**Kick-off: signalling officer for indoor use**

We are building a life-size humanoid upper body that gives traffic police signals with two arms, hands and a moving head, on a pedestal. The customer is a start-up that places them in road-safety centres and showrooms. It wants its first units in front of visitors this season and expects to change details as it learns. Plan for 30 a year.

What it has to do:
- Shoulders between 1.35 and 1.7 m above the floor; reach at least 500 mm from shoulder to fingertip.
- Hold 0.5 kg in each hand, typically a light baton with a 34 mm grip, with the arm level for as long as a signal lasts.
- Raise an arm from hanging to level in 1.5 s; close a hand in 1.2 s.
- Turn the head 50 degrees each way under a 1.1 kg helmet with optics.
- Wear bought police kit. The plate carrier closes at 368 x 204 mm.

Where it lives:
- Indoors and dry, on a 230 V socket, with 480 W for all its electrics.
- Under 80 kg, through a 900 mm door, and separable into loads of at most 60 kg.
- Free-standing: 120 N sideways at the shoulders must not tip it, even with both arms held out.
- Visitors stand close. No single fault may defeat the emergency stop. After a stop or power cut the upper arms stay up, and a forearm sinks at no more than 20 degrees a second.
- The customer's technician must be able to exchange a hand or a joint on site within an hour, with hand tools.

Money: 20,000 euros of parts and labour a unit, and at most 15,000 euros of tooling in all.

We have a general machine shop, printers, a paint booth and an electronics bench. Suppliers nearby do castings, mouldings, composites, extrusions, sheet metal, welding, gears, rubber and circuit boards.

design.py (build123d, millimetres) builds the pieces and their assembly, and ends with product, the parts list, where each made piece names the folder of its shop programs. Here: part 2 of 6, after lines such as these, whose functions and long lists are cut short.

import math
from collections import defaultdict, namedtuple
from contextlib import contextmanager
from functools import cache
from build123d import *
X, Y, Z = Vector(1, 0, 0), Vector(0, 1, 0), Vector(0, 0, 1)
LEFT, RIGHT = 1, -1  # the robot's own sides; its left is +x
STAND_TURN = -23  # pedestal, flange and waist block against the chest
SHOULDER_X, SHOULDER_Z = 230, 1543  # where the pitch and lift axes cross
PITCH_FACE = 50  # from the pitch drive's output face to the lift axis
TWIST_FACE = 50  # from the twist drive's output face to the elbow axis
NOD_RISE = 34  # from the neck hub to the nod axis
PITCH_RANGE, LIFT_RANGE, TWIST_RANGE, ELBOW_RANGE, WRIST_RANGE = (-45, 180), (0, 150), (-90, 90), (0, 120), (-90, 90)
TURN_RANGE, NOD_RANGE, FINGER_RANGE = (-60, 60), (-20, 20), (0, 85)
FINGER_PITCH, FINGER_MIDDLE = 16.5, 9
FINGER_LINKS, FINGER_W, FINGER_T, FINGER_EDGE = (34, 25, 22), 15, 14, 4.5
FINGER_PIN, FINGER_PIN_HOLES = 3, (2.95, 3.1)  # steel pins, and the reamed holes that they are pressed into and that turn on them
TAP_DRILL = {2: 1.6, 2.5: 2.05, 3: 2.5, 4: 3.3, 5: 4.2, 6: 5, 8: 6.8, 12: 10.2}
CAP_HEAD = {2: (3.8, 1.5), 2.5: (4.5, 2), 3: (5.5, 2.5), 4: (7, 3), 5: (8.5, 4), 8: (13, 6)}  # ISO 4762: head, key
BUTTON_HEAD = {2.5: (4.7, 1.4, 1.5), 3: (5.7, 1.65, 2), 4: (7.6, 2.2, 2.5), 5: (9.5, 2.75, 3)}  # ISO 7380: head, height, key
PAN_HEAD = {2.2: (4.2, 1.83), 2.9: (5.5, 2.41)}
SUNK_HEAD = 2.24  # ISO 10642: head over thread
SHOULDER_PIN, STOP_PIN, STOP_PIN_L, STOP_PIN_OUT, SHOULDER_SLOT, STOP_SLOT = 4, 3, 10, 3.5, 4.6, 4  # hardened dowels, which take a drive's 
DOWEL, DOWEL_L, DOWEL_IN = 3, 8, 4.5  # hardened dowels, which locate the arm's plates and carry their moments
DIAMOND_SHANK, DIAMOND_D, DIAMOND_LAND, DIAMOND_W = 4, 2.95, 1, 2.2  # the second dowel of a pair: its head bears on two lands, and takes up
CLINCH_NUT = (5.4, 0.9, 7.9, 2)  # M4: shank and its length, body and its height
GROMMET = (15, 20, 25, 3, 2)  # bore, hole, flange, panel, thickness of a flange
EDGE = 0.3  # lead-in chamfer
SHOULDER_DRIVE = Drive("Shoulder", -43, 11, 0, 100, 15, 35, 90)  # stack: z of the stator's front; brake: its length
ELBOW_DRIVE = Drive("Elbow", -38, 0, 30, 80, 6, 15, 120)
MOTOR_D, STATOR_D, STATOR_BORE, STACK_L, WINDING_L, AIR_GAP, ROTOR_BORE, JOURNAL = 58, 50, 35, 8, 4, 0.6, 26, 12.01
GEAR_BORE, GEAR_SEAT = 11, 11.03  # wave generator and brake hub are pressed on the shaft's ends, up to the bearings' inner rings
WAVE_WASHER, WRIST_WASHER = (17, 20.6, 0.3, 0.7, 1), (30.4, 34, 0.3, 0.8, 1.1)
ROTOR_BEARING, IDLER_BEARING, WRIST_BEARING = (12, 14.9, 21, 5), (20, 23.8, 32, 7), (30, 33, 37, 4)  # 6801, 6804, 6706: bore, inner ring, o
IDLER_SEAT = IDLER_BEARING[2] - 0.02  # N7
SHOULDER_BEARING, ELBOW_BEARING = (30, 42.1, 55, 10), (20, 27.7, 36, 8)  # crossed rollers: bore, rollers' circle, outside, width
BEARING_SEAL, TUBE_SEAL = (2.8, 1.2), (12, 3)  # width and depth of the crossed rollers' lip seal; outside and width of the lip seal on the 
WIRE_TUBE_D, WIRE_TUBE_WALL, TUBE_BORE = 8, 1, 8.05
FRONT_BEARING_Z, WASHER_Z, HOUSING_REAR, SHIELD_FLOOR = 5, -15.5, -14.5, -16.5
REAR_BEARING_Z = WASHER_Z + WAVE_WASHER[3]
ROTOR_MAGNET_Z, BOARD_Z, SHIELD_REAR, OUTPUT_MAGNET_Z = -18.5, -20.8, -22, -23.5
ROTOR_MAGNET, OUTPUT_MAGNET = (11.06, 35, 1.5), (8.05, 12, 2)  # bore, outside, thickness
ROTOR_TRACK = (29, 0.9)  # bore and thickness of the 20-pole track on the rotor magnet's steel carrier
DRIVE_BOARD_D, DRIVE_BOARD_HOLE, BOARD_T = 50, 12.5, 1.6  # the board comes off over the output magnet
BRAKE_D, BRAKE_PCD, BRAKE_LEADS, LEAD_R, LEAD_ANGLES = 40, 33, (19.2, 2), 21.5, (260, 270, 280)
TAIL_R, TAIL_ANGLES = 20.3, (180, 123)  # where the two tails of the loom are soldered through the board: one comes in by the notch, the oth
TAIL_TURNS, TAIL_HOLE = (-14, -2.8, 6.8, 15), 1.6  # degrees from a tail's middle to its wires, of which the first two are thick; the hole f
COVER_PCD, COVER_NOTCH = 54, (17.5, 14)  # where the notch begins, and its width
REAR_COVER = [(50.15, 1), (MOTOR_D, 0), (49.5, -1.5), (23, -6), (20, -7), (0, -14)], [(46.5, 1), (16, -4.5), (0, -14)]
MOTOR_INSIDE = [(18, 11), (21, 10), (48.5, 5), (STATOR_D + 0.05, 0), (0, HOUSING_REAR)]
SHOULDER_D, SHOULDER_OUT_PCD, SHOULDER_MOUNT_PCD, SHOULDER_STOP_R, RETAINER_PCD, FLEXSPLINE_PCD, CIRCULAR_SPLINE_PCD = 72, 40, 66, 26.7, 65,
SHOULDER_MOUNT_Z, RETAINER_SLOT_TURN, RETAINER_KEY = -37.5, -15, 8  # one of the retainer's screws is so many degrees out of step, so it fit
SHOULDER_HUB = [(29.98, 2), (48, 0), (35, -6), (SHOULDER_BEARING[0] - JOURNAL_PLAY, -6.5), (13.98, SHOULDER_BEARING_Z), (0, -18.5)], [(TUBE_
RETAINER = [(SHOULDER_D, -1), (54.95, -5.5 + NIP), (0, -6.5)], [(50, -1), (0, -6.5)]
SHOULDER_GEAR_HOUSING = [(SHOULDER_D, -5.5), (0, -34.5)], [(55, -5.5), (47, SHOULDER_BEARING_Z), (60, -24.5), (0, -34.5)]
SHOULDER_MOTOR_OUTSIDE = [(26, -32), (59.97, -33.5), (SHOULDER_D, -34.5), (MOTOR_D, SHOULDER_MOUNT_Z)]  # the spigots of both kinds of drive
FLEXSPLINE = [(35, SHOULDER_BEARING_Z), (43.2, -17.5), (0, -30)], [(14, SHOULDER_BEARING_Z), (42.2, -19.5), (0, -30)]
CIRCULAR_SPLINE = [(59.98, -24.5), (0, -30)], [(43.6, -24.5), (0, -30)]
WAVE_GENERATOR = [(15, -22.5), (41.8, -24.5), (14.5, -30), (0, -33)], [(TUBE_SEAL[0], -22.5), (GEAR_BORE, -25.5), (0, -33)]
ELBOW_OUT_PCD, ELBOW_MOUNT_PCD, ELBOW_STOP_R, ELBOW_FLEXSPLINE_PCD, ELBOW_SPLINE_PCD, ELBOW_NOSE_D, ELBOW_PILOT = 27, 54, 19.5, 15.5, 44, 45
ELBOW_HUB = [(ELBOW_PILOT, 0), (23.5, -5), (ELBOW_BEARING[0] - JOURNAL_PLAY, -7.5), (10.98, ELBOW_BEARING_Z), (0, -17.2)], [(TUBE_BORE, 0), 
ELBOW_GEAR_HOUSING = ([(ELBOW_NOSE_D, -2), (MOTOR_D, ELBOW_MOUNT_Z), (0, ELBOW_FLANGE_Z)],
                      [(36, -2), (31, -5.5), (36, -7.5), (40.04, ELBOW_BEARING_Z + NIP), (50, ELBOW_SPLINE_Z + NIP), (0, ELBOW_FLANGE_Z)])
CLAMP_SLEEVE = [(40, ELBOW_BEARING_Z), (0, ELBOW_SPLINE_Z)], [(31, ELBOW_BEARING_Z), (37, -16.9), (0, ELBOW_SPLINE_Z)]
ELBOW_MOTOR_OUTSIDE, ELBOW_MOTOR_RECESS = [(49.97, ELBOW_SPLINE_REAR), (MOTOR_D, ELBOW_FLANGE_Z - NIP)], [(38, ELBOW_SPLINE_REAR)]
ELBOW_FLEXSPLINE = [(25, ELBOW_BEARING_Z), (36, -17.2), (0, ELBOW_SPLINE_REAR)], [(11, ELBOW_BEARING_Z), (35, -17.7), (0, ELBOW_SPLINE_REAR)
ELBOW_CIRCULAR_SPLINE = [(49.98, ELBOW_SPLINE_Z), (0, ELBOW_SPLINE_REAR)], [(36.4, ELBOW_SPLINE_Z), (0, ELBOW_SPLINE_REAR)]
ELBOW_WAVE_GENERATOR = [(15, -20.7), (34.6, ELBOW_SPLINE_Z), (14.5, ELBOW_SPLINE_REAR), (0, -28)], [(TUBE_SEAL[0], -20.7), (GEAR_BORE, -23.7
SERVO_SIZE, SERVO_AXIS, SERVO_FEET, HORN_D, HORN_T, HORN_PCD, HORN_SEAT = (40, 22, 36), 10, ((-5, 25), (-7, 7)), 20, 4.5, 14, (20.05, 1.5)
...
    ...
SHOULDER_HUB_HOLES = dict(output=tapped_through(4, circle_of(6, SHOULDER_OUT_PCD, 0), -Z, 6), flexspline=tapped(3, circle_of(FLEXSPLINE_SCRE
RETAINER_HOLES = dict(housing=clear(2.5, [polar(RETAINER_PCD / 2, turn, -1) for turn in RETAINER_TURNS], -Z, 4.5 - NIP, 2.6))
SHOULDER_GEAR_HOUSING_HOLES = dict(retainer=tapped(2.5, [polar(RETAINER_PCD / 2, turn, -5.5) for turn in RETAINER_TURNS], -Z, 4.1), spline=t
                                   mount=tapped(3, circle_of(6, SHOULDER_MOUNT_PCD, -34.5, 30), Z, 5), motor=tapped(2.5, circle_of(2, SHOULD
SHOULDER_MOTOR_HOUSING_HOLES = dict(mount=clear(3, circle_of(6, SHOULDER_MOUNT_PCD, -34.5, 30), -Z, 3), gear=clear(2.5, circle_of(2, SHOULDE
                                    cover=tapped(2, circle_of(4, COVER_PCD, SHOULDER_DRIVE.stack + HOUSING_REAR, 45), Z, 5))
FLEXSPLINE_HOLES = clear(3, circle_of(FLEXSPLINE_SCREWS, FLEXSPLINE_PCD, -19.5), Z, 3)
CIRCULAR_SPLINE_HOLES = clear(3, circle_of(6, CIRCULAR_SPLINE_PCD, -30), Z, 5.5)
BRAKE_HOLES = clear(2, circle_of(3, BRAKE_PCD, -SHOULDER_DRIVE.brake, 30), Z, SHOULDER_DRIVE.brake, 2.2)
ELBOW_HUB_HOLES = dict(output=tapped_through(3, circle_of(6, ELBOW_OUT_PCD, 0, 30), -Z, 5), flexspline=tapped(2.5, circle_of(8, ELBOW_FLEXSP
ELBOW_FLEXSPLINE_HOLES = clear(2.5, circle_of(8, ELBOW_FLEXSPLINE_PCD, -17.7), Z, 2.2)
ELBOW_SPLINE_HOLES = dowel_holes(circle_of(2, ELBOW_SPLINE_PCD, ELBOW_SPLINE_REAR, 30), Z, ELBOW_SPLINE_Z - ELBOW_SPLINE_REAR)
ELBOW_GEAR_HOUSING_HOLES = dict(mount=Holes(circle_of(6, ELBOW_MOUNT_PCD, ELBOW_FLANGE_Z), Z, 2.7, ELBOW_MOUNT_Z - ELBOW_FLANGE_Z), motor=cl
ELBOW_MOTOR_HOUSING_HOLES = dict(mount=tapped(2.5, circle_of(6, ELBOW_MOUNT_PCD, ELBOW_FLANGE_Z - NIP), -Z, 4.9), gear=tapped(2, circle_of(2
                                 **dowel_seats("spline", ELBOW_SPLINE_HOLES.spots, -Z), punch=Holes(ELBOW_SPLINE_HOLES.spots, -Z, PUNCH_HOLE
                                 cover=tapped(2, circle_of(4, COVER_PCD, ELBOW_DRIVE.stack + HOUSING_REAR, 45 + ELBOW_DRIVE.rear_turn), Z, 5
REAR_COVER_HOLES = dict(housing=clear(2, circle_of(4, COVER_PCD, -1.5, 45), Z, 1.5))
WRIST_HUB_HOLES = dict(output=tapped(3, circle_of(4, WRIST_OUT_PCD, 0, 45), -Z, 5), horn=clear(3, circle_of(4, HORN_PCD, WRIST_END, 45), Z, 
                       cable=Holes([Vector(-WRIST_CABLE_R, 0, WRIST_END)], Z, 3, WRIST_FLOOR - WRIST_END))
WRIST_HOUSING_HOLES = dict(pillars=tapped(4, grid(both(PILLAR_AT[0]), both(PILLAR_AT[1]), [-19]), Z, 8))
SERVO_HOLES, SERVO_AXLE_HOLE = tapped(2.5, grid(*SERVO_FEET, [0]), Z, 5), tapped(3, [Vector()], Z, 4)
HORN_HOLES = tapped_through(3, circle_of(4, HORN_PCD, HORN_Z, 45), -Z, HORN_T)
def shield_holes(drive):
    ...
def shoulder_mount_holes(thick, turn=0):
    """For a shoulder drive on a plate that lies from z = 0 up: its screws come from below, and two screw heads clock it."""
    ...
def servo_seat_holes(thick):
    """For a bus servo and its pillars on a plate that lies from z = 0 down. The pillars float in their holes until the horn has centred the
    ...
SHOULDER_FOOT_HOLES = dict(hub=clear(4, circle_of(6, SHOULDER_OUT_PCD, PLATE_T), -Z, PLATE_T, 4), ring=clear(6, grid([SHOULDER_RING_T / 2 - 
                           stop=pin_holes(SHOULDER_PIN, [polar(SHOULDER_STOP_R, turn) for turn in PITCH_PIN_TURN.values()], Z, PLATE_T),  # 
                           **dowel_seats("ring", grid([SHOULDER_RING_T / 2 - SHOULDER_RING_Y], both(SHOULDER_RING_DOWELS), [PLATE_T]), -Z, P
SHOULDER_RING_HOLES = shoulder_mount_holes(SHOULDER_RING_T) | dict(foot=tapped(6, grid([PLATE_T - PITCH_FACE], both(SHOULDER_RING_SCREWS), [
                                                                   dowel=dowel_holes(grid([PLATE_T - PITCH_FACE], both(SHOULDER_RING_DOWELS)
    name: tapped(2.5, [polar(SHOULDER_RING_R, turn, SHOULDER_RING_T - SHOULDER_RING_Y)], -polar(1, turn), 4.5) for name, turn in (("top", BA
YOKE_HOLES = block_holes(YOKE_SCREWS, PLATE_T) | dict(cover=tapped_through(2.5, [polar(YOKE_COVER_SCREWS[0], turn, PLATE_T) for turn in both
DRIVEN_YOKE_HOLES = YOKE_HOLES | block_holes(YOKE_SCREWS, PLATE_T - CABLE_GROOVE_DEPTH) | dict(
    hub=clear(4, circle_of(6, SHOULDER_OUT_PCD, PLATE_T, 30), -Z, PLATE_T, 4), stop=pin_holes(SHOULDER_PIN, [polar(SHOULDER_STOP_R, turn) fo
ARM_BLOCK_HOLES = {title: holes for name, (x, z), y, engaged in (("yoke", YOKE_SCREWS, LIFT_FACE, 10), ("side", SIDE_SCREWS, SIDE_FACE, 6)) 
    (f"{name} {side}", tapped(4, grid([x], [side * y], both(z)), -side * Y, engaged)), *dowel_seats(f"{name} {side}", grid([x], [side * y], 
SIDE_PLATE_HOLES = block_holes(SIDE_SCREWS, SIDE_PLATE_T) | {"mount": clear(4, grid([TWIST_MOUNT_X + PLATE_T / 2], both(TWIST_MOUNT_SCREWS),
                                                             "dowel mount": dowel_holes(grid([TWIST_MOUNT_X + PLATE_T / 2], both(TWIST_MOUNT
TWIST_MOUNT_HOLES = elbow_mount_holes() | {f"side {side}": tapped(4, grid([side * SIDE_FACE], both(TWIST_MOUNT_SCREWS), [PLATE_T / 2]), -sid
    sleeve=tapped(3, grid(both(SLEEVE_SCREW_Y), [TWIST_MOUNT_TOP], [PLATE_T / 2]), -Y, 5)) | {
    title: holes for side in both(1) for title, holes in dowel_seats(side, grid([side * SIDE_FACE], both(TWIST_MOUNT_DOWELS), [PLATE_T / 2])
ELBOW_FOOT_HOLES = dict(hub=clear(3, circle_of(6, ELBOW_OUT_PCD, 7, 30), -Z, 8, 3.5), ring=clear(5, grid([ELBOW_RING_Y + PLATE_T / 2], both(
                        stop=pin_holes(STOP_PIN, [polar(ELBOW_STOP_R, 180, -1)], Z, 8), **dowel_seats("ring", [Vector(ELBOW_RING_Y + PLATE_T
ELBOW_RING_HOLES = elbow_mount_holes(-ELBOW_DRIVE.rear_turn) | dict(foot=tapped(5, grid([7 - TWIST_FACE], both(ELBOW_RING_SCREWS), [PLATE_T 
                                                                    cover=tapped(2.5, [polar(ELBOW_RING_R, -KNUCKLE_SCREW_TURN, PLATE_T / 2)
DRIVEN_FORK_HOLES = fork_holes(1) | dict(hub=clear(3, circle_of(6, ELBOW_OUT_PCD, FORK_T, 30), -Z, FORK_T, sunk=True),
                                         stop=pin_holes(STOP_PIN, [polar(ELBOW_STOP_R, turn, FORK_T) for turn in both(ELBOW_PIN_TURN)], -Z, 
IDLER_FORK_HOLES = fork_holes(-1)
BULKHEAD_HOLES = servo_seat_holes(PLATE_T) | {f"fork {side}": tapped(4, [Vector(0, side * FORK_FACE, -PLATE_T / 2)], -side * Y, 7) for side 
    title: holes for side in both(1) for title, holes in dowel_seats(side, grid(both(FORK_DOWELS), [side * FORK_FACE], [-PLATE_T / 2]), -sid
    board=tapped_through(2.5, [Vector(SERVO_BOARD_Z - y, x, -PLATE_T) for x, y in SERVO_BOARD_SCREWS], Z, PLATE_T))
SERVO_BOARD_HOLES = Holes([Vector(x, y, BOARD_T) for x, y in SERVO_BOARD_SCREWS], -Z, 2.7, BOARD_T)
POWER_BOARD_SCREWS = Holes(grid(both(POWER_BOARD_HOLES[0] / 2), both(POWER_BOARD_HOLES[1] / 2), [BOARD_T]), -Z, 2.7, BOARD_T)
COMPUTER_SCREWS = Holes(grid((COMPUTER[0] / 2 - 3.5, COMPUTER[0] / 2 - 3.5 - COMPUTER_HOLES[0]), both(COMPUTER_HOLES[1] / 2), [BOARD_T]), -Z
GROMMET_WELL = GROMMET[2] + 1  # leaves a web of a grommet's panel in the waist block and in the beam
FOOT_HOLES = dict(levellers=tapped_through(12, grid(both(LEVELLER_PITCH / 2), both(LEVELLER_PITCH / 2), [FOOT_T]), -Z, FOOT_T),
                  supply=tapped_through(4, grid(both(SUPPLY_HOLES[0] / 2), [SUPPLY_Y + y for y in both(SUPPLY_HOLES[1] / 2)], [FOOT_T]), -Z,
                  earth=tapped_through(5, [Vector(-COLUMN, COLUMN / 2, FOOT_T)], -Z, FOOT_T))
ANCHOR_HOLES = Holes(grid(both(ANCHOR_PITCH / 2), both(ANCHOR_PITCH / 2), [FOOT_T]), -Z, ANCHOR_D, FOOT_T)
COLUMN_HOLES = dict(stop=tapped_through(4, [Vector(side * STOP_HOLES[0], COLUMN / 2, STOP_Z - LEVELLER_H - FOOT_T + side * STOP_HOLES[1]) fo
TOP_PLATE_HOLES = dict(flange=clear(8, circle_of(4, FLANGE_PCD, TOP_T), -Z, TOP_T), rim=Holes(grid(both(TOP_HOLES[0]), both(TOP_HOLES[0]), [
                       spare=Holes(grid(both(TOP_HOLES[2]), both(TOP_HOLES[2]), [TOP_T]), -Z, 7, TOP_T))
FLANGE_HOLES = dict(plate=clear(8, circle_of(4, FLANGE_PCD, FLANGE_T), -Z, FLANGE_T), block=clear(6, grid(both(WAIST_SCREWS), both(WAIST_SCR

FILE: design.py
WAIST_BLOCK_HOLES = dict(flange=tapped(6, grid(both(WAIST_SCREWS), both(WAIST_SCREWS), [0]), Z, 10),
                         spine=clear(8, circle_of(4, 2 * SLOT_AT * math.sqrt(2), WAIST_BLOCK_H, 45 - STAND_TURN), -Z, WAIST_BLOCK_H - WAIST_POCKET[1]),
                         cables=Holes([Vector(0, 0, WAIST_BLOCK_H)], -Z, GROMMET[1], WAIST_BLOCK_H - WAIST_POCKET[1]),
                         feed=Holes([Vector(-WAIST_BLOCK / 2, *GLAND_AT)], X, 14.5, 6, True, 16, 6),  # M16 x 1.5
                         stop=Holes([Vector(-WAIST_BLOCK / 2, -GLAND_AT[0], GLAND_AT[1])], X, 10.5, 6, True, 12, 6))  # M12 x 1.5
SPINE_HOLES = {name: tapped(8, grid(both(SLOT_AT), both(SLOT_AT), [z]), way, 17) for name, z, way in (("block", 0, Z), ("beam", SPINE_TOP - SPINE_Z, -Z))}
BEAM_HOLES = dict(spine=clear(8, grid(both(SLOT_AT), both(SLOT_AT), [PLATE_T]), -Z, PLATE_T), cables=Holes([Vector(0, 0, PLATE_T)], -Z, GROMMET[1], PLATE_T)) | {
    f"plate {side}": tapped(5, grid([side * BEAM_HALF], both(BEAM_SCREWS), [PLATE_T / 2]), -side * X, 12) for side in both(1)}
SHOULDER_PLATE_HOLES = shoulder_mount_holes(PLATE_T, PITCH_TURN[RIGHT]) | dict(beam=clear(5, grid(both(BEAM_SCREWS), [SPINE_TOP + PLATE_T / 2 - SHOULDER_Z], [PLATE_T]), -Z, PLATE_T),
                                                     deck=tapped(4, grid(both(DECK_SCREWS), [DECK_Z - SHOULDER_Z], [PLATE_T / 2]), -Y, 7))
DECK_HOLES = servo_seat_holes(DECK_T) | dict(plates=clear(4, grid(both(DECK_SCREWS), both(BEAM_HALF + PLATE_T / 2), [0]), -Z, DECK_T, sunk=True),
                                             board=tapped_through(2.5, [Vector(-y, -DECK_BOARD_X - x, 0) for x, y in SERVO_BOARD_SCREWS], -Z, DECK_T))
RIB_HOLES = dict(spine=clear(5, grid([SHEET_T], both(SLOT_AT), [0]), -X, SHEET_T)) | {
    f"nut {side}": Holes([Vector(RIB_SCREW_X - SPINE / 2, side * RIB_HALF, 0)], -side * Y, CLINCH_NUT[0], SHEET_T) for side in both(1)}
TRAY_HOLES = dict(spine=clear(5, [Vector(x, y, SHEET_T) for x, y in zip(both(SLOT_AT), both(TRAY_SCREW_Z))], -Z, SHEET_T),
                  power=tapped_through(2.5, [Vector(POWER_BOARD_X + s.X, s.Y, SHEET_T) for s in POWER_BOARD_SCREWS.spots], -Z, SHEET_T),
                  computer=tapped_through(2.5, [Vector(COMPUTER_X + s.X, s.Y, SHEET_T) for s in COMPUTER_SCREWS.spots], -Z, SHEET_T))
NECK_FORK_HOLES = dict(hub=clear(3, circle_of(4, WRIST_OUT_PCD, SHEET_T, 45), -Z, SHEET_T), cable=Holes([Vector(0, 0, SHEET_T)], -Z, 16, SHEET_T),
                       stop=pin_holes(STOP_PIN, [polar(WRIST_STOP_R, 90 + turn, SHEET_T) for turn in both(half_of(WRIST_RANGE) + HAND_LUG[0] - half_of(TURN_RANGE))], -Z, SHEET_T),
                       horn=clear(3, [Vector(NECK_FORK + SHEET_T, s.X, NOD_RISE + s.Y) for s in HORN_HOLES.spots], -X, SHEET_T),
                       bush=Holes([Vector(-NECK_FORK - SHEET_T, 0, NOD_RISE)], X, 8, SHEET_T, reamed=True))
HEAD_BRACKET_X = NECK_FORK - HORN_Z  # the face that the nod servo stands on
HEAD_BRACKET_HOLES = dict(servo=clear(2.5, grid([HEAD_BRACKET_X - SHEET_T], SERVO_FEET[1], SERVO_FEET[0]), X, SHEET_T, sunk=True),
                          axle=clear(3, [Vector(HEAD_BRACKET_X - SHEET_T, 0, 0)], X, SHEET_T), head=tapped_through(3, grid(*HEAD_SCREWS, [HEAD_SHELF_Z]), -Z, SHEET_T),
                          stops=tapped_through(4, grid([HEAD_BRACKET_X - SHEET_T], both(polar(NOD_STOP_R, NOD_STOP_TURN).X), [polar(NOD_STOP_R, NOD_STOP_TURN).Y]), X, SHEET_T))


# ================================================================ standard parts

def shank(d, length, tip):
    return [(0, -length), (d / 2 - tip, -length), (d / 2, tip - length)]


def socket_screw(corners, top, key, deep):
    with BuildPart() as screw:
        revolve(outline([*corners, (0, top)], plane=FRONT), Axis.Z)
        with BuildSketch(Plane.XY.offset(top)):
            RegularPolygon(key / 2, 6, major_radius=False)
        extrude(amount=-deep, mode=Mode.SUBTRACT)
    return screw.part


def make_cap_screw(d, length):
    head, key = CAP_HEAD[d]
    return socket_screw([*shank(d, length, 0.12 * d), (d / 2, 0), (head / 2, 0), (head / 2, 0.9 * d), (head / 2 - 0.08 * d, d)], d, key, 0.55 * d)


def make_button_screw(d, length):
    head, height, key = BUTTON_HEAD[d]
    return socket_screw([*shank(d, length, 0.12 * d), (d / 2, 0), (head / 2, 0), (head / 2, 0.15 * height), (0.455 * head, 0.4 * height), (0.26 * head, height)], height, key, 0.6 * height)


def make_countersunk_screw(d, length):
    head = SUNK_HEAD * d
    return socket_screw([*shank(d, length, 0.1 * d), (d / 2, (d - head) / 2), (head / 2, 0)], 0, BUTTON_HEAD.get(d, (4,))[-1], 0.44 * d)


def make_tapping_screw(d, length):
    head, height = PAN_HEAD[d]
    with BuildPart() as screw:
        revolve(outline([(0, -length), (0.1 * d, -length), (d / 2, 0.8 * d - length), (d / 2, 0), (head / 2, 0), (head / 2, 0.58 * height), (head / 3, height), (0, height)], plane=FRONT), Axis.Z)
        with BuildSketch(Plane.XY.offset(height)):
            Rectangle(head / 2, 0.2 * d)
            Rectangle(0.2 * d, head / 2)
        extrude(amount=-0.5 * height, mode=Mode.SUBTRACT)
    return screw.part


def hexagon(flats, bottom, top, bore=0):
    with BuildPart() as piece:
        with BuildSketch(Plane.XY.offset(bottom)):
            RegularPolygon(flats / 2, 6, major_radius=False)
        extrude(amount=top - bottom)
        corner, lead = flats / math.sqrt(3) + 0.01, 0.06 * flats
        revolve(outline([(bore / 2, bottom), (flats / 2 - 0.01, bottom), (corner, bottom + lead), (corner, top - lead), (flats / 2 - 0.01, top), (bore / 2, top)], plane=FRONT), Axis.Z, mode=Mode.INTERSECT)
    return piece.part


def make_flange_bolt():
    with BuildPart() as bolt:
        add(hexagon(13, 0, 5.3))
        revolve(outline([*shank(8, 25, 0.6), (4, 0), (0, 0)], plane=FRONT), Axis.Z)
    return bolt.part


def make_flange_nut():
    with BuildPart() as nut:
        add(hexagon(13, 0, 6.8, 8))
        revolve(outline([(4, 6.8), (6.1, 6.8), (5.2, 9.2), (4, 9.2)], plane=FRONT), Axis.Z)
    return nut.part


def plain_ring(bore, outside, thick):
    with BuildPart() as ring:
        with BuildSketch():
            Circle(outside / 2)
            Circle(bore / 2, mode=Mode.SUBTRACT)
        extrude(amount=thick)
    return ring.part


def make_flange_washer():
    return plain_ring(8.4, 16, 1.6)


def make_leveller_nut():
    return hexagon(18, 0, 10.8, 12)


def dowel(d, length):
    with BuildPart() as pin:
        Cylinder(d / 2, length, align=(Align.CENTER, Align.CENTER, Align.MIN))
        chamfer(pin.edges().filter_by(GeomType.CIRCLE), d / 10)
    return pin.part


def make_shoulder_stop_pin():
    return dowel(SHOULDER_PIN, STOP_PIN_L)


def make_stop_pin():
    return dowel(STOP_PIN, STOP_PIN_L)


def make_dowel_pin():
    return dowel(DOWEL, DOWEL_L)


def make_diamond_pin():
    """Its head is relieved along x, the way to the round dowel of its pair. Its thicker shank lies captive under the piece that it locates."""
    flank = Vector(DIAMOND_LAND - DIAMOND_W, math.sqrt(DIAMOND_D**2 - DIAMOND_LAND**2)) * 0.6
    with BuildPart() as pin:
        Cylinder(DIAMOND_D / 2, DOWEL_L, align=(Align.CENTER, Align.CENTER, Align.MIN))
        chamfer(pin.edges().filter_by(GeomType.CIRCLE), EDGE)
        extrude(outline(mirrored([(DIAMOND_W / 2 + flank.X, -flank.Y), (DIAMOND_W / 2, 0), (DIAMOND_W / 2 + flank.X, flank.Y)])), amount=DOWEL_L, mode=Mode.INTERSECT)
        add(dowel(DIAMOND_SHANK, DOWEL_IN - 0.1))
    return pin.part


def make_finger_pin():
    return dowel(FINGER_PIN, FINGER_W - 1)


def make_knuckle_pin():
    return dowel(FINGER_PIN, 3 * FINGER_PITCH + FINGER_W - 0.5)


def make_nod_sleeve():
    return plain_ring(*NOD_SLEEVE)


def standoff(d, flats, length, stud, deep):
    with BuildPart() as post:
        add(hexagon(flats, 0, length))
        revolve(outline([*shank(d, stud, 0.12 * d), (d / 2, 0), (0, 0)], plane=FRONT), Axis.Z)
        add(rod(d, (0, 0, length), -Z, deep), mode=Mode.SUBTRACT)
    return post.part


def make_board_standoff():
    return standoff(2.5, 5, STANDOFF_L, 6, 4.5)


def make_pillar():
    return standoff(4, 7, PILLAR_L, 8, 10)


def make_slot_nut():
    with BuildPart() as nut:
        add(prism(mirrored([(6.2, -4.2), (8, -2.4), (8, 0), (3.9, 0), (3.9, 1.6)]), SIDE, -3.9, 3.9))
        Cylinder(2.5, 10, mode=Mode.SUBTRACT)
    return nut.part


def make_clinch_nut():
    stem, sunk, body, height = CLINCH_NUT
    with BuildPart() as nut:
        revolve(outline([(2, -sunk), (stem / 2, -sunk), (stem / 2, 0), (body / 2, 0), (body / 2, height), (2, height)], plane=FRONT), Axis.Z)
    return nut.part


def make_grommet():
    """The panel lies from z = 0 down."""
    bore, hole, flange, panel, lip = GROMMET
    with BuildPart() as grommet:
        with Locations((0, 0, lip / 2), (0, 0, -panel - lip / 2)):
            Cylinder(flange / 2, lip)
        fillet(grommet.edges().filter_by(GeomType.CIRCLE), 0.4 * lip)
        add(rod(hole, (0, 0, 0), -Z, panel))
        add(rod(bore, (0, 0, lip), -Z, panel + 2 * lip), mode=Mode.SUBTRACT)
        fillet(grommet.edges().filter_by(GeomType.CIRCLE).filter_by(lambda edge: abs(edge.radius - bore / 2) < 0.01), 0.2 * lip)
    return grommet.part


def wave_washer(sizes):
    """Preloads a pair of bearings; its waves are drawn as one bow of their free height"""
    bore, outside, strip, _, height = sizes
    crests = [(-outside * 0.6, 0), (-outside * 0.4, 0), (-outside * 0.06, height - strip), (outside * 0.06, height - strip), (outside * 0.4, 0), (outside * 0.6, 0)]
    with BuildPart() as washer:
        add(prism([*crests, *((x, z + strip) for x, z in crests[::-1])], FRONT, -outside, outside))
        add(plain_ring(bore, outside, height), mode=Mode.INTERSECT)
    return washer.part


def make_wave_washer():
    return wave_washer(WAVE_WASHER)


def make_wrist_wave_washer():
    return wave_washer(WRIST_WASHER)


def gland(size, flats, nut, length, cable_d):
    bore = cable_d + 0.1
    with BuildPart() as body:
        revolve(outline([(bore / 2, -8), (size / 2, -8), (size / 2, 5.5), (nut / 2, 5.5), (nut / 2, length - 6), (nut / 2 - 0.4, length - 4.5), (size / 2, length), (bore / 2, length)], plane=FRONT), Axis.Z)
        add(hexagon(flats, 0, 3.5, bore))
    return body.part


def make_feed_gland():
    return gland(16, 19, 21.2, 25, FEED_D)


def make_gland():
    return gland(12, 15, 16.6, 22, STOP_CABLE_D)


def make_loom_plugs():
    """A mated pair, along x; the tape under one half lies on z = 0."""
    length, width, height = LOOM_PLUGS
    with BuildPart() as pair:
        with BuildSketch(SIDE):
            with Locations((0, PLUG_TAPE + height / 2)):
                RectangleRounded(width, height, 1)
        extrude(amount=length / 2, both=True)
        add(block((0, length / 2), both(width / 2 - 1), (0, PLUG_TAPE)))
        add(block(both(0.3), both(width), (PLUG_TAPE + height - 0.5, FAR)), mode=Mode.SUBTRACT)  # where they part
    return pair.part


def turned(outside, inside, *holes):
    with BuildPart() as piece:
        revolve(section(outside, inside), Axis.Z)
        drill(*holes)
    return piece.part


def bearing_ring(sizes, outer, gap=0.1):
    """One ring of a bearing, standing on z = 0; seal and balls go with the outer one, and stand back from the faces."""
    bore, middle, outside, width = sizes
    if outer:
        return turned([(outside, width), (0, 0)], [(middle + gap + 1.4, width), (middle + gap, width - 0.4), (middle + gap + 1.4, 0.4), (0, 0)])
    return turned([(middle - gap, width), (0, 0)], [(bore, width), (0, 0)])


def make_rotor_bearing_outer():
    return bearing_ring(ROTOR_BEARING, True)


def make_rotor_bearing_inner():
    return bearing_ring(ROTOR_BEARING, False)


def make_idler_bearing_outer():
    return bearing_ring(IDLER_BEARING, True)


def make_idler_bearing_inner():
    return bearing_ring(IDLER_BEARING, False)


def ball_row(play):
    """A wrist bearing's balls, which carry the washer's thrust, are drawn as one ring"""
    _, middle, _, width = WRIST_BEARING
    return Pos(0, 0, width / 2) * Solid.make_torus(middle / 2 + 0.3, WRIST_BALL / 2 + play)


def make_wrist_bearing_outer():
    with BuildPart() as ring:
        add([bearing_ring(WRIST_BEARING, True), ball_row(0)])
    return ring.part


def make_wrist_bearing_inner():
    with BuildPart() as ring:
        add(bearing_ring(WRIST_BEARING, False))
        add(ball_row(0.05), mode=Mode.SUBTRACT)
    return ring.part


def crossed_roller_ring(sizes, outer):
    """The row of rollers is drawn as a ridge on the inner ring"""
    bore, pitch, outside, width = sizes
    r, rim, inward = (pitch / 2 + 0.2, outside / 2, -0.5) if outer else (pitch / 2 - 0.2, bore / 2, 0.5)
    seat, floor = pitch / 2 - inward * BEARING_SEAL[0], width - BEARING_SEAL[1]
    track = [(r, 0), (r, 0.24 * width), (r + 0.26 * width, width / 2), (r, 0.76 * width), (r, floor), (seat, floor), (seat, width)]
    with BuildPart() as ring:
        revolve(outline([*track, (rim + inward, width), (rim, width - 0.5), (rim, 0.5), (rim + inward, 0)], plane=FRONT), Axis.Z)
    return ring.part


def lip_seal(shaft, outside, back, front):
    """Sits in a bore, with its lip on the shaft, turned to the front."""
    r, rim, step = shaft / 2, outside / 2, (front - back) / 3
    wall = (rim - r) / 3
    with BuildPart() as seal:
        revolve(outline([(rim, back), (rim, front), (rim - wall, front), (rim - wall, back + step), (r + 1.5 * wall, back + step), (r + wall, front - step / 2), (r, front - step / 2), (r, front - step), (r + wall / 2, back)], plane=FRONT), Axis.Z)
    return seal.part


def crossed_roller_seal(sizes):
    """On the output side; the other side is open to the reducer's grease."""
    (_, pitch, _, width), (wide, deep) = sizes, BEARING_SEAL
    return lip_seal(pitch - wide, pitch + wide, width - 0.1, width - deep)


def make_shoulder_bearing_seal():
    return crossed_roller_seal(SHOULDER_BEARING)


def make_elbow_bearing_seal():
    return crossed_roller_seal(ELBOW_BEARING)


def make_tube_seal():
    """Turns with the wave generator, and keeps the grease from brake and board."""
    return lip_seal(WIRE_TUBE_D, TUBE_SEAL[0] + 0.06, 0, TUBE_SEAL[1])


def make_shoulder_bearing_outer():
    return crossed_roller_ring(SHOULDER_BEARING, True)


def make_shoulder_bearing_inner():
    return crossed_roller_ring(SHOULDER_BEARING, False)


def make_elbow_bearing_outer():
    return crossed_roller_ring(ELBOW_BEARING, True)


def make_elbow_bearing_inner():
    return crossed_roller_ring(ELBOW_BEARING, False)


def make_shaft_circlip():
    groove, thick, back, lugs = CIRCLIP
    with BuildPart() as clip:
        with BuildSketch():
            with Locations((0, 0.7)):
                Circle(groove / 2 + back - 0.7)
            with PolarLocations((groove + lugs) / 2, 2, -104, 28, endpoint=True):
                Circle(lugs / 2 - 0.05)
                Circle(1, mode=Mode.SUBTRACT)
            Circle(groove / 2, mode=Mode.SUBTRACT)
            Rectangle(3.6, groove, align=(Align.CENTER, Align.MAX), mode=Mode.SUBTRACT)
        extrude(amount=thick)
    return clip.part


def make_nod_bush():
    with BuildPart() as bush:
        revolve(outline([(3.02, -3), (3.7, -3), (4.025, -2.5), (4.025, 0), (6, 0), (6, 1), (3.02, 1)], plane=FRONT), Axis.Z)
    return bush.part


# ================================================================ drives

def make_stator():
    """Laminated stack with its end windings; its front rim lies on z = 0."""
    inner, outer = STATOR_BORE / 2 + 1.3, STATOR_D / 2 - 1.6
    coil = [(outer, 0), (outer, WINDING_L - 1), (outer - 1, WINDING_L), (inner + 1, WINDING_L), (inner, WINDING_L - 1), (inner, 0)]
    with BuildPart() as stator:
        revolve(outline([(STATOR_D / 2, 0), *coil, (STATOR_BORE / 2, 0), (STATOR_BORE / 2, -STACK_L), *((r, -STACK_L - z) for r, z in coil[::-1]), (STATOR_D / 2, -STACK_L)], plane=FRONT), Axis.Z)
        with Locations((0, 0, WINDING_L), (0, 0, -STACK_L - WINDING_L)):
            with PolarLocations((inner + outer) / 2, 18, 15):
                Box(7, 0.8, 1.5 * WINDING_L, mode=Mode.SUBTRACT)  # between the coils
    return stator.part


def make_rotor():
    with BuildPart() as rotor:
        revolve(section([(STATOR_BORE - 2 * AIR_GAP, 2), (0, -STACK_L - 2)], [(ROTOR_BORE, 2), (0, -STACK_L - 2)]), Axis.Z)
        with PolarLocations(STATOR_BORE / 2 - AIR_GAP, 20):
            Box(3, 0.5, 3 * STACK_L, mode=Mode.SUBTRACT)  # between the magnets
    return rotor.part


def nose_z(drive):
    """The end of the rotor shaft, behind the seal in the wave generator."""
    return (WAVE_GENERATOR if drive.brake else ELBOW_WAVE_GENERATOR)[1][1][1]

def shaft_steps(drive):
    """The journals are ground to k5, and the ends to r5; the rotor is bonded against the collar."""
    front = round(nose_z(drive) - drive.stack, 1)
    end, width = ROTOR_MAGNET_Z - drive.brake - 0.3, ROTOR_BEARING[3]
    return ([(GEAR_SEAT, front), (JOURNAL, FRONT_BEARING_Z + width), (14.5, FRONT_BEARING_Z), (29, 3.5), (ROTOR_BORE - 0.03, 2), (14.5, -STACK_L - 1), (JOURNAL, REAR_BEARING_Z + width), (GEAR_SEAT, REAR_BEARING_Z), (0, end)],
            [(9, front), (0, end)])


def make_shoulder_rotor_shaft():
    return turned(*shaft_steps(SHOULDER_DRIVE))


def make_elbow_rotor_shaft():
    return turned(*shaft_steps(ELBOW_DRIVE))


def motor_housing_steps(drive):
    outside, recess = (SHOULDER_MOTOR_OUTSIDE, []) if drive.brake else (ELBOW_MOTOR_OUTSIDE, ELBOW_MOTOR_RECESS)
    return [*outside, (0, drive.stack + HOUSING_REAR)], recess + moved_by(MOTOR_INSIDE, drive.stack)


def make_shoulder_motor_housing():
    return turned(*motor_housing_steps(SHOULDER_DRIVE), *SHOULDER_MOTOR_HOUSING_HOLES.values())


def make_elbow_motor_housing():
    return turned(*motor_housing_steps(ELBOW_DRIVE), *ELBOW_MOTOR_HOUSING_HOLES.values())


def shield_steps(drive):
    """The end shield carries the rear bearing, the brake if there is one, and the board."""
    front, rear = WASHER_Z + ROTOR_BEARING[3], SHIELD_REAR - drive.brake
    return ([(26, front), (STATOR_D + 0.02, HOUSING_REAR + 1.5), (MOTOR_D, HOUSING_REAR), (0, rear)],
            [(21, front), (18, WASHER_Z), (47.5, SHIELD_FLOOR), (DRIVE_BOARD_D + 0.2, BOARD_Z + BOARD_T - drive.brake), (0, rear)])


def make_shoulder_end_shield():
    return turned(*shield_steps(SHOULDER_DRIVE), *shield_holes(SHOULDER_DRIVE).values())


def make_elbow_end_shield():
    return turned(*shield_steps(ELBOW_DRIVE), *shield_holes(ELBOW_DRIVE).values())


def cover_notch():
    start, width = COVER_NOTCH
    with BuildSketch(Plane.XY.offset(REAR_COVER[0][3][1])) as notch:
        with Locations((-start - 10, 0)):
            RectangleRounded(20, width, 2)
    return notch.sketch


def make_rear_cover():
    """Closes the drive; its hollow stub holds the loom's loop, and carries the idler bearing of a lift or elbow joint."""
    with BuildPart() as cover:
        revolve(section(*REAR_COVER), Axis.Z)
        extrude(cover_notch(), amount=REAR_COVER[0][2][1] - REAR_COVER[0][3][1], mode=Mode.SUBTRACT)
        drill(*REAR_COVER_HOLES.values())
    return cover.part


def wire_tube_length(drive):
    return -drive.stack - OUTPUT_MAGNET_Z + drive.brake


def make_shoulder_wire_tube():
    return plain_ring(WIRE_TUBE_D - 2 * WIRE_TUBE_WALL, WIRE_TUBE_D, wire_tube_length(SHOULDER_DRIVE))


def make_elbow_wire_tube():
    return plain_ring(WIRE_TUBE_D - 2 * WIRE_TUBE_WALL, WIRE_TUBE_D, wire_tube_length(ELBOW_DRIVE))


def make_rotor_magnet():
    """Its track faces the board. Twenty short poles reach only the sensor over them: 25 mT there, and 0.5 mT at the output's sensor."""
    bore, thick = ROTOR_TRACK
    with BuildPart() as ring:
        add(plain_ring(*ROTOR_MAGNET))
        add(plain_ring(14, bore, thick), mode=Mode.SUBTRACT)
    return ring.part


def make_output_magnet():
    return plain_ring(*OUTPUT_MAGNET)


def drive_board_blank():
    return plain_ring(DRIVE_BOARD_HOLE, DRIVE_BOARD_D, BOARD_T)


def make_drive_board():
    with BuildPart() as board:
        add(drive_board_blank())
        drill(Holes([polar(TAIL_R, -middle - way * turn) for middle, way in zip(TAIL_ANGLES, (1, -1)) for turn in TAIL_TURNS[:2]], Z, TAIL_HOLE, BOARD_T))
    return board.part


def make_brake_body():
    """Coil, springs and pressure plates round the disc; its mounting face lies on z = 0."""
    length = SHOULDER_DRIVE.brake
    return turned([(BRAKE_D, 0), (0, -length)], [(17, 0), (28.6, -1.3), (17, -3.7), (0, -length)], BRAKE_HOLES)


def make_brake_disc():
    """The disc floats on the spline of its hub, whose nose stops on the rotor's bearing; they are drawn as one"""
    nose = REAR_BEARING_Z - SHIELD_FLOOR
    return turned([(14.5, nose), (16, -0.2), (28, -1.5), (16, -3.5), (0, -7)], [(GEAR_BORE, nose), (0, -7)])


def make_shoulder_hub():
    return turned(*SHOULDER_HUB, *SHOULDER_HUB_HOLES.values())


def retainer_slot():
    return stop_slot(SHOULDER_STOP_R, RETAINER_SLOT_TURN, half_of(PITCH_RANGE), -STOP_PIN_OUT - 0.5, SHOULDER_SLOT)


def make_retainer():
    with BuildPart() as retainer:
        revolve(section(*RETAINER), Axis.Z)
        extrude(retainer_slot(), amount=STOP_PIN_OUT, mode=Mode.SUBTRACT)
        drill(*RETAINER_HOLES.values())
    return retainer.part


def make_shoulder_gear_housing():
    return turned(*SHOULDER_GEAR_HOUSING, *SHOULDER_GEAR_HOUSING_HOLES.values())


def flexspline(outside, inside, holes):
    (boss, top), (cup, floor), (_, rim) = outside
    (pilot, _), (room, seat), _ = inside
    with BuildPart() as spline:
        revolve(outline([(pilot / 2 + EDGE, top), (boss / 2, top), (boss / 2, floor), (cup / 2, floor), (cup / 2, rim), (room / 2, rim), (room / 2, floor - 0.5), (pilot / 2, floor - 0.5), (pilot / 2, top - EDGE)], plane=FRONT), Axis.Z)
        add(Pos(0, 0, seat) * plain_ring(pilot, boss - 5, floor - seat))  # under the screws' heads
        drill(holes)
    return spline.part


def make_flexspline():
    return flexspline(*FLEXSPLINE, FLEXSPLINE_HOLES)


def make_circular_spline():
    return turned(*CIRCULAR_SPLINE, CIRCULAR_SPLINE_HOLES)


def make_wave_generator():
    return turned(*WAVE_GENERATOR)


def make_elbow_hub():
    return turned(*ELBOW_HUB, *ELBOW_HUB_HOLES.values())


def elbow_slot():
    return stop_slot(ELBOW_STOP_R, 90, half_of(TWIST_RANGE), -STOP_PIN_OUT - 1.5)


def make_elbow_gear_housing():
    with BuildPart() as housing:
        revolve(section(*ELBOW_GEAR_HOUSING), Axis.Z)
        extrude(elbow_slot(), amount=STOP_PIN_OUT, mode=Mode.SUBTRACT)
        drill(*ELBOW_GEAR_HOUSING_HOLES.values())
    return housing.part


def make_clamp_sleeve():
    return turned(*CLAMP_SLEEVE)


def make_elbow_flexspline():
    return flexspline(*ELBOW_FLEXSPLINE, ELBOW_FLEXSPLINE_HOLES)


def make_elbow_circular_spline():
    return turned(*ELBOW_CIRCULAR_SPLINE, ELBOW_SPLINE_HOLES)


def make_elbow_wave_generator():
    return turned(*ELBOW_WAVE_GENERATOR)


def make_bus_servo():
    """Its back lies on z = 0, and its output on the z axis."""
    length, width, height = SERVO_SIZE
    with BuildPart() as case:
        with BuildSketch():
            with Locations((length / 2 - SERVO_AXIS, 0)):
                RectangleRounded(length, width, 2)
        extrude(amount=height)
        add(rod(6.2, (0, 0, height), -Z, 4), mode=Mode.SUBTRACT)
        drill(SERVO_HOLES, SERVO_AXLE_HOLE)
    return case.part


def make_servo_horn():
    with BuildPart() as horn:
        add(rod(HORN_D, (0, 0, HORN_Z), -Z, HORN_T - 0.3))
        add(rod(6, (0, 0, HORN_Z), -Z, HORN_T + 3.8))
        drill(HORN_HOLES)
    return horn.part


def make_nod_servo():
    """A stronger servo in the same case."""
    return make_bus_servo()


def make_nod_horn():
    return make_servo_horn()


def make_wrist_hub():
    with BuildPart() as hub:
        revolve(section(*WRIST_HUB), Axis.Z)
        add(rod(HORN_SEAT[0], (0, 0, WRIST_END), Z, HORN_SEAT[1]), mode=Mode.SUBTRACT)
        drill(*WRIST_HUB_HOLES.values())
    return hub.part


def wrist_slot():
    return stop_slot(WRIST_STOP_R, 0, half_of(WRIST_RANGE) + HAND_LUG[0], -STOP_PIN_OUT - 0.5)


def make_wrist_housing():
    with BuildPart() as housing:
        revolve(section(*WRIST_HOUSING), Axis.Z)
        extrude(wrist_slot(), amount=STOP_PIN_OUT, mode=Mode.SUBTRACT)
        drill(*WRIST_HOUSING_HOLES.values())
    return housing.part


MICRO_MIDDLE = MICRO_AXIS - MICRO_SERVO[0] / 2
MICRO_EAR_HOLES = Holes(grid([MICRO_MIDDLE + x for x in both(MICRO_EARS[0] / 2)], [0], [MICRO_EARS[2]]), -Z, 2.3, MICRO_EARS[2])


def make_micro_servo():
    """The underside of its ears lies on z = 0."""
    bottom, top = MICRO_SERVO_Z
    with BuildPart() as case:
        with BuildSketch(Plane.XY.offset(bottom)):
            with Locations((MICRO_MIDDLE, 0)):
                RectangleRounded(*MICRO_SERVO, 0.6)
        extrude(amount=top - bottom)
        with BuildSketch():
            with Locations((MICRO_MIDDLE, 0)):
                RectangleRounded(MICRO_EARS[1], MICRO_SERVO[1] - 1, 1)
        extrude(amount=MICRO_EARS[2])
        add(rod(11, (0, 0, top), Z, 2))
        add(rod(SPLINE_D + 0.2, (0, 0, top + 2), -Z, 3.2), mode=Mode.SUBTRACT)
        drill(MICRO_EAR_HOLES)
    return case.part


def make_micro_servo_spline():
    with BuildPart() as spline:
        add(rod(SPLINE_D, (0, 0, SPLINE_TOP), -Z, 6))
        add(rod(2, (0, 0, SPLINE_TOP), -Z, 5), mode=Mode.SUBTRACT)
    return spline.part


DRUM_BORE = Holes([Vector(0, 0, DRUM_Z[0])], Z, SPLINE_D - 0.1, SPLINE_TOP - DRUM_Z[0], False, reamed=True)  # the spline's 25 teeth bite into it; they aren't drawn
DRUM_HOLE = clear(2, [Vector(0, 0, DRUM_Z[1])], -Z, DRUM_Z[1] - SPLINE_TOP, DRUM_Z[1] - DRUM_SEAT)


def make_drum():
    """Winds the closing tendon. The servo has 20 degrees to spare, and its zero is set to take up the knots and later creep."""
    with BuildPart() as drum:
        add(rod(DRUM_D, (0, 0, DRUM_Z[0]), Z, DRUM_Z[1] - DRUM_Z[0]))
        add(Pos(0, 0, DRUM_GROOVE_Z - 1) * plain_ring(DRUM_GROOVE_D, 2 * DRUM_D, 2), mode=Mode.SUBTRACT)
        add(block((-DRUM_D, -DRUM_GROOVE_D / 2 + 0.3), both(0.5), DRUM_Z), mode=Mode.SUBTRACT)  # the tendon's knot hangs in this slit
        drill(DRUM_BORE, DRUM_HOLE)
    return drum.part


# ================================================================ arm frames

def plate(sketch, thick, *holes):
    with BuildPart() as piece:
        extrude(sketch, amount=thick)
        drill(*holes)
    return piece.part


def plug_window():
    start, end, width = PLUG_WINDOW
    return Pos((start + end) / 2, 0) * rounded_plate((end - start, width), 3.2)


def make_shoulder_foot():
    with BuildPart() as foot:
        revolve(section(*SHOULDER_FOOT), Axis.Z)
        extrude(plug_window(), amount=PLATE_T, mode=Mode.SUBTRACT)
        drill(*SHOULDER_FOOT_HOLES.values())
    return foot.part


def ring_outline(r, bore, foot, half, notch=0):
    """A ring round a drive, on a stem that ends on its foot."""
    with BuildSketch() as ring:
        Circle(r)
        Polygon((0, half), (foot, half), (foot, -half), (0, -half), align=None)
        fillet([v for v in ring.vertices() if v.X > foot + 1 and abs(v.Y) > 1], 4)
        Circle(bore / 2, mode=Mode.SUBTRACT)
        if notch:
            with Locations((foot, 0)):
                RectangleRounded(2 * notch, 16, 3.5, mode=Mode.SUBTRACT)  # the cable passes here
    return ring.sketch


def shoulder_ring_outline():
    return ring_outline(SHOULDER_RING_R, SHOULDER_SEAT, PLATE_T - PITCH_FACE, SHOULDER_RING_STEM, 4.5)


def make_shoulder_ring():
    return plate(shoulder_ring_outline(), SHOULDER_RING_T, *SHOULDER_RING_HOLES.values())


def arm_outline(r, end, half, bore):
    """A round eye that tapers to a square end."""
    spread = math.degrees(math.atan2(half, end) + math.acos(r / math.hypot(end, half)))
    with BuildSketch() as arm:
        Circle(r)
        Polygon(polar(r, -spread), (end, -half), (end, half), polar(r, spread), align=None)
        fillet(arm.vertices().group_by(Axis.X)[-1], 1.5)
        Circle(bore / 2, mode=Mode.SUBTRACT)
    return arm.sketch


def driven_yoke_outline():
    return arm_outline(YOKE_R, YOKE_END, YOKE_HALF, SHOULDER_BEARING[0])


def make_driven_yoke():
    """The loom comes out of the drive's hub, and runs along the groove and over the stepped end."""
    groove = (PLATE_T - CABLE_GROOVE_DEPTH, PLATE_T)
    with BuildPart() as yoke:
        extrude(driven_yoke_outline(), amount=PLATE_T)
        add([block((0, FAR), both(CABLE_GROOVE / 2), groove), block((YOKE_STEP, FAR), both(FAR), groove)], mode=Mode.SUBTRACT)
        drill(*DRIVEN_YOKE_HOLES.values())
    return yoke.part


def idler_yoke_outline():
    return arm_outline(YOKE_R, YOKE_END, YOKE_HALF, IDLER_BORE)


def make_idler_yoke():
    with BuildPart() as yoke:
        extrude(idler_yoke_outline(), amount=PLATE_T)
        add(rod(IDLER_SEAT, (0, 0, 0), Z, IDLER_BEARING[3]), mode=Mode.SUBTRACT)
        drill(*YOKE_HOLES.values())
    return yoke.part


def arm_block_outline():
    start, _, end = ARM_BLOCK_X
    with BuildSketch(Plane.XY.offset(-YOKE_HALF)) as plan:
        with Locations(((start + end) / 2, 0)):
            Rectangle(end - start, 2 * LIFT_FACE)
            RectangleRounded(*ARM_BLOCK_WINDOW, 5.5, mode=Mode.SUBTRACT)
    return plan.sketch


def make_arm_block():
    """The yokes lie on its ends, and the side plates in its steps."""
    with BuildPart() as arm_block:
        extrude(arm_block_outline(), amount=2 * YOKE_HALF)
        add([block((ARM_BLOCK_X[1], FAR), sorted((side * SIDE_FACE, side * FAR)), both(FAR)) for side in both(1)], mode=Mode.SUBTRACT)
        drill(*ARM_BLOCK_HOLES.values())
    return arm_block.part


def side_plate_outline():
    length = TWIST_MOUNT_X + PLATE_T + 2 - SIDE_FROM
    with BuildSketch() as side:
        with Locations((SIDE_FROM + length / 2, 0)):
            RectangleRounded(length, 2 * SIDE_HALF, 2)
        for start, end in SIDE_WINDOWS:
            with Locations(((start + end) / 2, 0)):
                SlotOverall(end - start, SIDE_WINDOW_W, mode=Mode.SUBTRACT)
    return side.sketch


def make_side_plate():
    return plate(side_plate_outline(), SIDE_PLATE_T, *SIDE_PLATE_HOLES.values())


def twist_mount_outline():
    with BuildSketch() as mount:
        Polygon(*mirrored([(9, -ELBOW_RING_R), (SIDE_FACE, -SIDE_HALF), (SIDE_FACE, SIDE_HALF), (SLEEVE_SCREW_Y + 5, TWIST_MOUNT_TOP)]), align=None)
        fillet(mount.vertices(), 2)
        Circle(ELBOW_SEAT / 2, mode=Mode.SUBTRACT)
    return mount.sketch


def make_twist_mount():
    return plate(twist_mount_outline(), PLATE_T, *TWIST_MOUNT_HOLES.values())


def make_elbow_foot():
    return turned(*ELBOW_FOOT, *ELBOW_FOOT_HOLES.values())


def elbow_ring_outline():
    return ring_outline(ELBOW_RING_R, ELBOW_SEAT, ELBOW_FOOT[0][0][1] - TWIST_FACE, ELBOW_RING_STEM)


def make_elbow_ring():
    return plate(elbow_ring_outline(), PLATE_T, *ELBOW_RING_HOLES.values())


def fork_slot():
    """The loom's way into the forearm."""
    start, end, z, width = FORK_SLOT
    return Pos((start + end) / 2, -z) * rounded_plate((end - start, width), 3.2)


def driven_fork_outline():
    with BuildSketch() as fork:
        add(arm_outline(FORK_R, FORK_END, FORK_HALF, PLUG_BORE))
        add(fork_slot(), mode=Mode.SUBTRACT)
    return fork.sketch


def make_driven_fork():
    with BuildPart() as fork:
        extrude(driven_fork_outline(), amount=FORK_T)
        add(rod(ELBOW_PILOT_SEAT, (0, 0, 0), Z, ELBOW_FACE - FORK_FACE), mode=Mode.SUBTRACT)
        drill(*DRIVEN_FORK_HOLES.values())
    return fork.part


def idler_fork_outline():
    return arm_outline(FORK_R, FORK_END, FORK_HALF, IDLER_BORE)


def make_idler_fork():
    boss, face = IDLER_BOSS
    with BuildPart() as fork:
        extrude(idler_fork_outline(), amount=FORK_T)
        add(rod(boss, (0, 0, 0), -Z, FORK_FACE - face))
        add(rod(IDLER_SEAT, (0, 0, face - FORK_FACE), Z, IDLER_BEARING[3]), mode=Mode.SUBTRACT)
        drill(*IDLER_FORK_HOLES.values())
    return fork.part


def bulkhead_outline():
    near, far = BULKHEAD_Z
    half = [(near, FORK_FACE - 4), (near + 4, FORK_FACE), (far - BULKHEAD_CORNER, FORK_FACE), (far, FORK_FACE - BULKHEAD_CORNER)]
    radius, depth = BULKHEAD_HOLLOW
    with BuildSketch(Plane.XY.offset(-PLATE_T)) as bulkhead:
        Polygon(*((x, -y) for x, y in half), *half[::-1], align=None)
        with Locations(Location((near + depth - radius, 0), 180)):
            Circle(radius, mode=Mode.SUBTRACT)
        fillet(bulkhead.vertices(), 2)
    return bulkhead.sketch


def make_bulkhead():
    return plate(bulkhead_outline(), PLATE_T, *BULKHEAD_HOLES.values())


def rounded_plate(size, corner):
    with BuildSketch() as sheet:
        RectangleRounded(*size, corner)
    return sheet.sketch


def make_servo_board():
    return plate(rounded_plate(SERVO_BOARD, 2), BOARD_T, SERVO_BOARD_HOLES)


# ================================================================ pedestal, trunk and neck

def foot_outline():
    with BuildSketch() as foot:
        Rectangle(FOOT_SIZE, FOOT_SIZE)
        with PolarLocations(FOOT_WAIST / 2 + FOOT_SWEEP, 4):
            Circle(FOOT_SWEEP, mode=Mode.SUBTRACT)
        fillet(foot.vertices(), FOOT_CORNER)
        Circle(15, mode=Mode.SUBTRACT)  # vents the column
    return foot.sketch


def chamfered_plate(sketch, thick, *holes):
    with BuildPart() as piece:
        extrude(sketch, amount=thick)
        drill(*holes)
        chamfer(piece.faces().filter_by(Plane.XY).edges(), PLATE_EDGE)
    return piece.part


def make_foot_plate():
    with BuildPart() as foot:
        add(chamfered_plate(foot_outline(), FOOT_T, ANCHOR_HOLES))
        drill(*FOOT_HOLES.values())
    return foot.part


def make_column():
    with BuildPart() as column:
        with BuildSketch():
            RectangleRounded(COLUMN, COLUMN, COLUMN_CORNER)
            RectangleRounded(COLUMN - 2 * COLUMN_WALL, COLUMN - 2 * COLUMN_WALL, COLUMN_CORNER - COLUMN_WALL, mode=Mode.SUBTRACT)
        extrude(amount=COLUMN_L)
        drill(*COLUMN_HOLES.values())
    return column.part


def top_plate_outline():
    return rounded_plate((TOP_SIZE, TOP_SIZE), TOP_CORNER)


def make_top_plate():
    return chamfered_plate(top_plate_outline(), TOP_T, *TOP_PLATE_HOLES.values())

def flange_outline():
    with BuildSketch() as flange:
        Circle(FLANGE_D / 2)
    return flange.sketch


def make_flange():
    return plate(flange_outline(), FLANGE_T, *FLANGE_HOLES.values())


def waist_pocket_outline():
    width, _, corner = WAIST_POCKET
    return rounded_plate((width, width), corner)


def vent_places():
    return [(k - (VENTS - 1) / 2) * VENT_PITCH for k in range(VENTS)]


def make_waist_block():
    with BuildPart() as waist_block:
        extrude(rounded_plate((WAIST_BLOCK, WAIST_BLOCK), WAIST_BLOCK_CORNER), amount=WAIST_BLOCK_H)
        extrude(waist_pocket_outline(), amount=WAIST_POCKET[1], mode=Mode.SUBTRACT)
        with BuildSketch(FRONT.offset(WAIST_BLOCK / 2)):
            with Locations(*((x, middle_of(VENT_Z)) for x in vent_places())):
                SlotOverall(2 * half_of(VENT_Z), VENT_W, rotation=90)
        extrude(amount=-VENT_DEPTH, mode=Mode.SUBTRACT)
        add(rod(GROMMET_WELL, (0, 0, WAIST_POCKET[1] + GROMMET[3]), Z, WAIST_BLOCK_H), mode=Mode.SUBTRACT)
        drill(*WAIST_BLOCK_HOLES.values())
    return waist_block.part


def spine_section():
    """Two T-slots in each face, four screw ports and a core for the cables."""
    width, depth = SLOT_ROOM
    face = SPINE / 2
    slot = mirrored([(SLOT_MOUTH / 2, face + 1), (SLOT_MOUTH / 2, face - SLOT_LIP), (width / 2, face - SLOT_LIP), (width / 2, face - 4.6), (width / 2 - 4.4, face - depth)])
    with BuildSketch() as profile:
        Rectangle(SPINE, SPINE)
        for turn in range(0, 360, 90):
            for x in both(SLOT_AT):
                add(Rot(0, 0, turn) * Pos(x, 0) * outline(slot), mode=Mode.SUBTRACT)
        Rectangle(SPINE_CORE, SPINE_CORE, mode=Mode.SUBTRACT)
        with GridLocations(2 * SLOT_AT, 2 * SLOT_AT, 2, 2):
            Circle(TAP_DRILL[8] / 2, mode=Mode.SUBTRACT)
    return profile.sketch


def make_spine():
    return plate(spine_section(), SPINE_TOP - SPINE_Z, *SPINE_HOLES.values())


def beam_outline():
    with BuildSketch() as beam:
        Rectangle(2 * BEAM_HALF, BEAM_W)
        with Locations(*((x, 0) for x in both(BEAM_HALF / 2 + 8))):
            RectangleRounded(76, 36, 8, mode=Mode.SUBTRACT)
    return beam.sketch


def make_shoulder_beam():
    with BuildPart() as beam:
        extrude(beam_outline(), amount=PLATE_T)
        add(rod(GROMMET_WELL, (0, 0, 0), Z, PLATE_T - GROMMET[3]), mode=Mode.SUBTRACT)
        drill(*BEAM_HOLES.values())
    return beam.part


def shoulder_plate_outline():
    top = DECK_Z - SHOULDER_Z
    with BuildSketch() as side:
        Polygon(*mirrored([(SHOULDER_PLATE_HALF, SPINE_TOP - SHOULDER_Z - 3), (SHOULDER_PLATE_HALF, DECK_HALF), (DECK_HALF, top)]), align=None)
        fillet(side.vertices(), 2)
        Circle(SHOULDER_SEAT / 2, mode=Mode.SUBTRACT)
    return side.sketch


def make_shoulder_plate():
    return plate(shoulder_plate_outline(), PLATE_T, *SHOULDER_PLATE_HOLES.values())


def deck_outline():
    """Its x points to the back."""
    half = [(-DECK_HALF, BEAM_HALF + PLATE_T), (DECK_HALF, BEAM_HALF + PLATE_T), (DECK_HALF, 40), (SERVO_FEET[0][1] + 8, 25)]
    return outline([*half, *((x, -y) for x, y in half[::-1])], 3, Plane.XY.offset(-DECK_T))


def make_neck_deck():
    return plate(deck_outline(), DECK_T, *DECK_HOLES.values())


def bent_section(corners, plane):
    """The edge of a bent sheet. corners: its outer side, turning left at each bend."""
    with BuildSketch(plane) as edge:
        with BuildLine():
            FilletPolyline(*corners, radius=BEND_R + SHEET_T)
            offset(amount=SHEET_T, side=Side.LEFT)
        make_face()
    return edge.sketch


def make_rib():
    with BuildPart() as rib:
        extrude(bent_section([(RIB_TAB, RIB_HALF), (0, RIB_HALF), (0, -RIB_HALF), (RIB_TAB, -RIB_HALF)], Plane.XY), amount=RIB_W / 2, both=True)
        drill(*RIB_HOLES.values())
    return rib.part


def tray_outline():
    return rounded_plate(TRAY_SIZE, 6)


def make_tray():
    return plate(tray_outline(), SHEET_T, *TRAY_HOLES.values())


def make_power_board():
    return plate(rounded_plate(POWER_BOARD, 3), BOARD_T, POWER_BOARD_SCREWS)


def neck_fork_leg():
    """A leg from the end of its bend, in y and z."""
    foot = BEND_R + SHEET_T
    touch = polar(NECK_FORK_R, NECK_LEG_LEAN)
    with BuildSketch() as leg:
        with Locations((0, NOD_RISE)):
            Circle(NECK_FORK_R)
        Polygon(*mirrored([(NECK_FORK_W / 2, foot), (touch.X, NOD_RISE + touch.Y)]), align=None)
    return leg.sketch


def make_neck_fork():
    outer, top = NECK_FORK + SHEET_T, NOD_RISE + NECK_FORK_R + 1
    with BuildPart() as fork:
        extrude(bent_section([(-outer, top), (-outer, 0), (outer, 0), (outer, top)], FRONT), amount=NECK_FORK_W / 2, both=True)
        with BuildSketch(SIDE):
            add(neck_fork_leg())
            Rectangle(NECK_FORK_W, BEND_R + SHEET_T, align=(Align.CENTER, Align.MIN))
        extrude(amount=outer, both=True, mode=Mode.INTERSECT)
        drill(*NECK_FORK_HOLES.values())
    return fork.part


def make_head_bracket():
    back = HEAD_BRACKET_X - SHEET_T
    with BuildPart() as bracket:
        extrude(bent_section([(HEAD_BRACKET_END, HEAD_SHELF_Z), (back, HEAD_SHELF_Z), (back, -SERVO_AXIS - 2)], FRONT), amount=HEAD_BRACKET_W / 2, both=True)
        drill(*HEAD_BRACKET_HOLES.values())
    return bracket.part
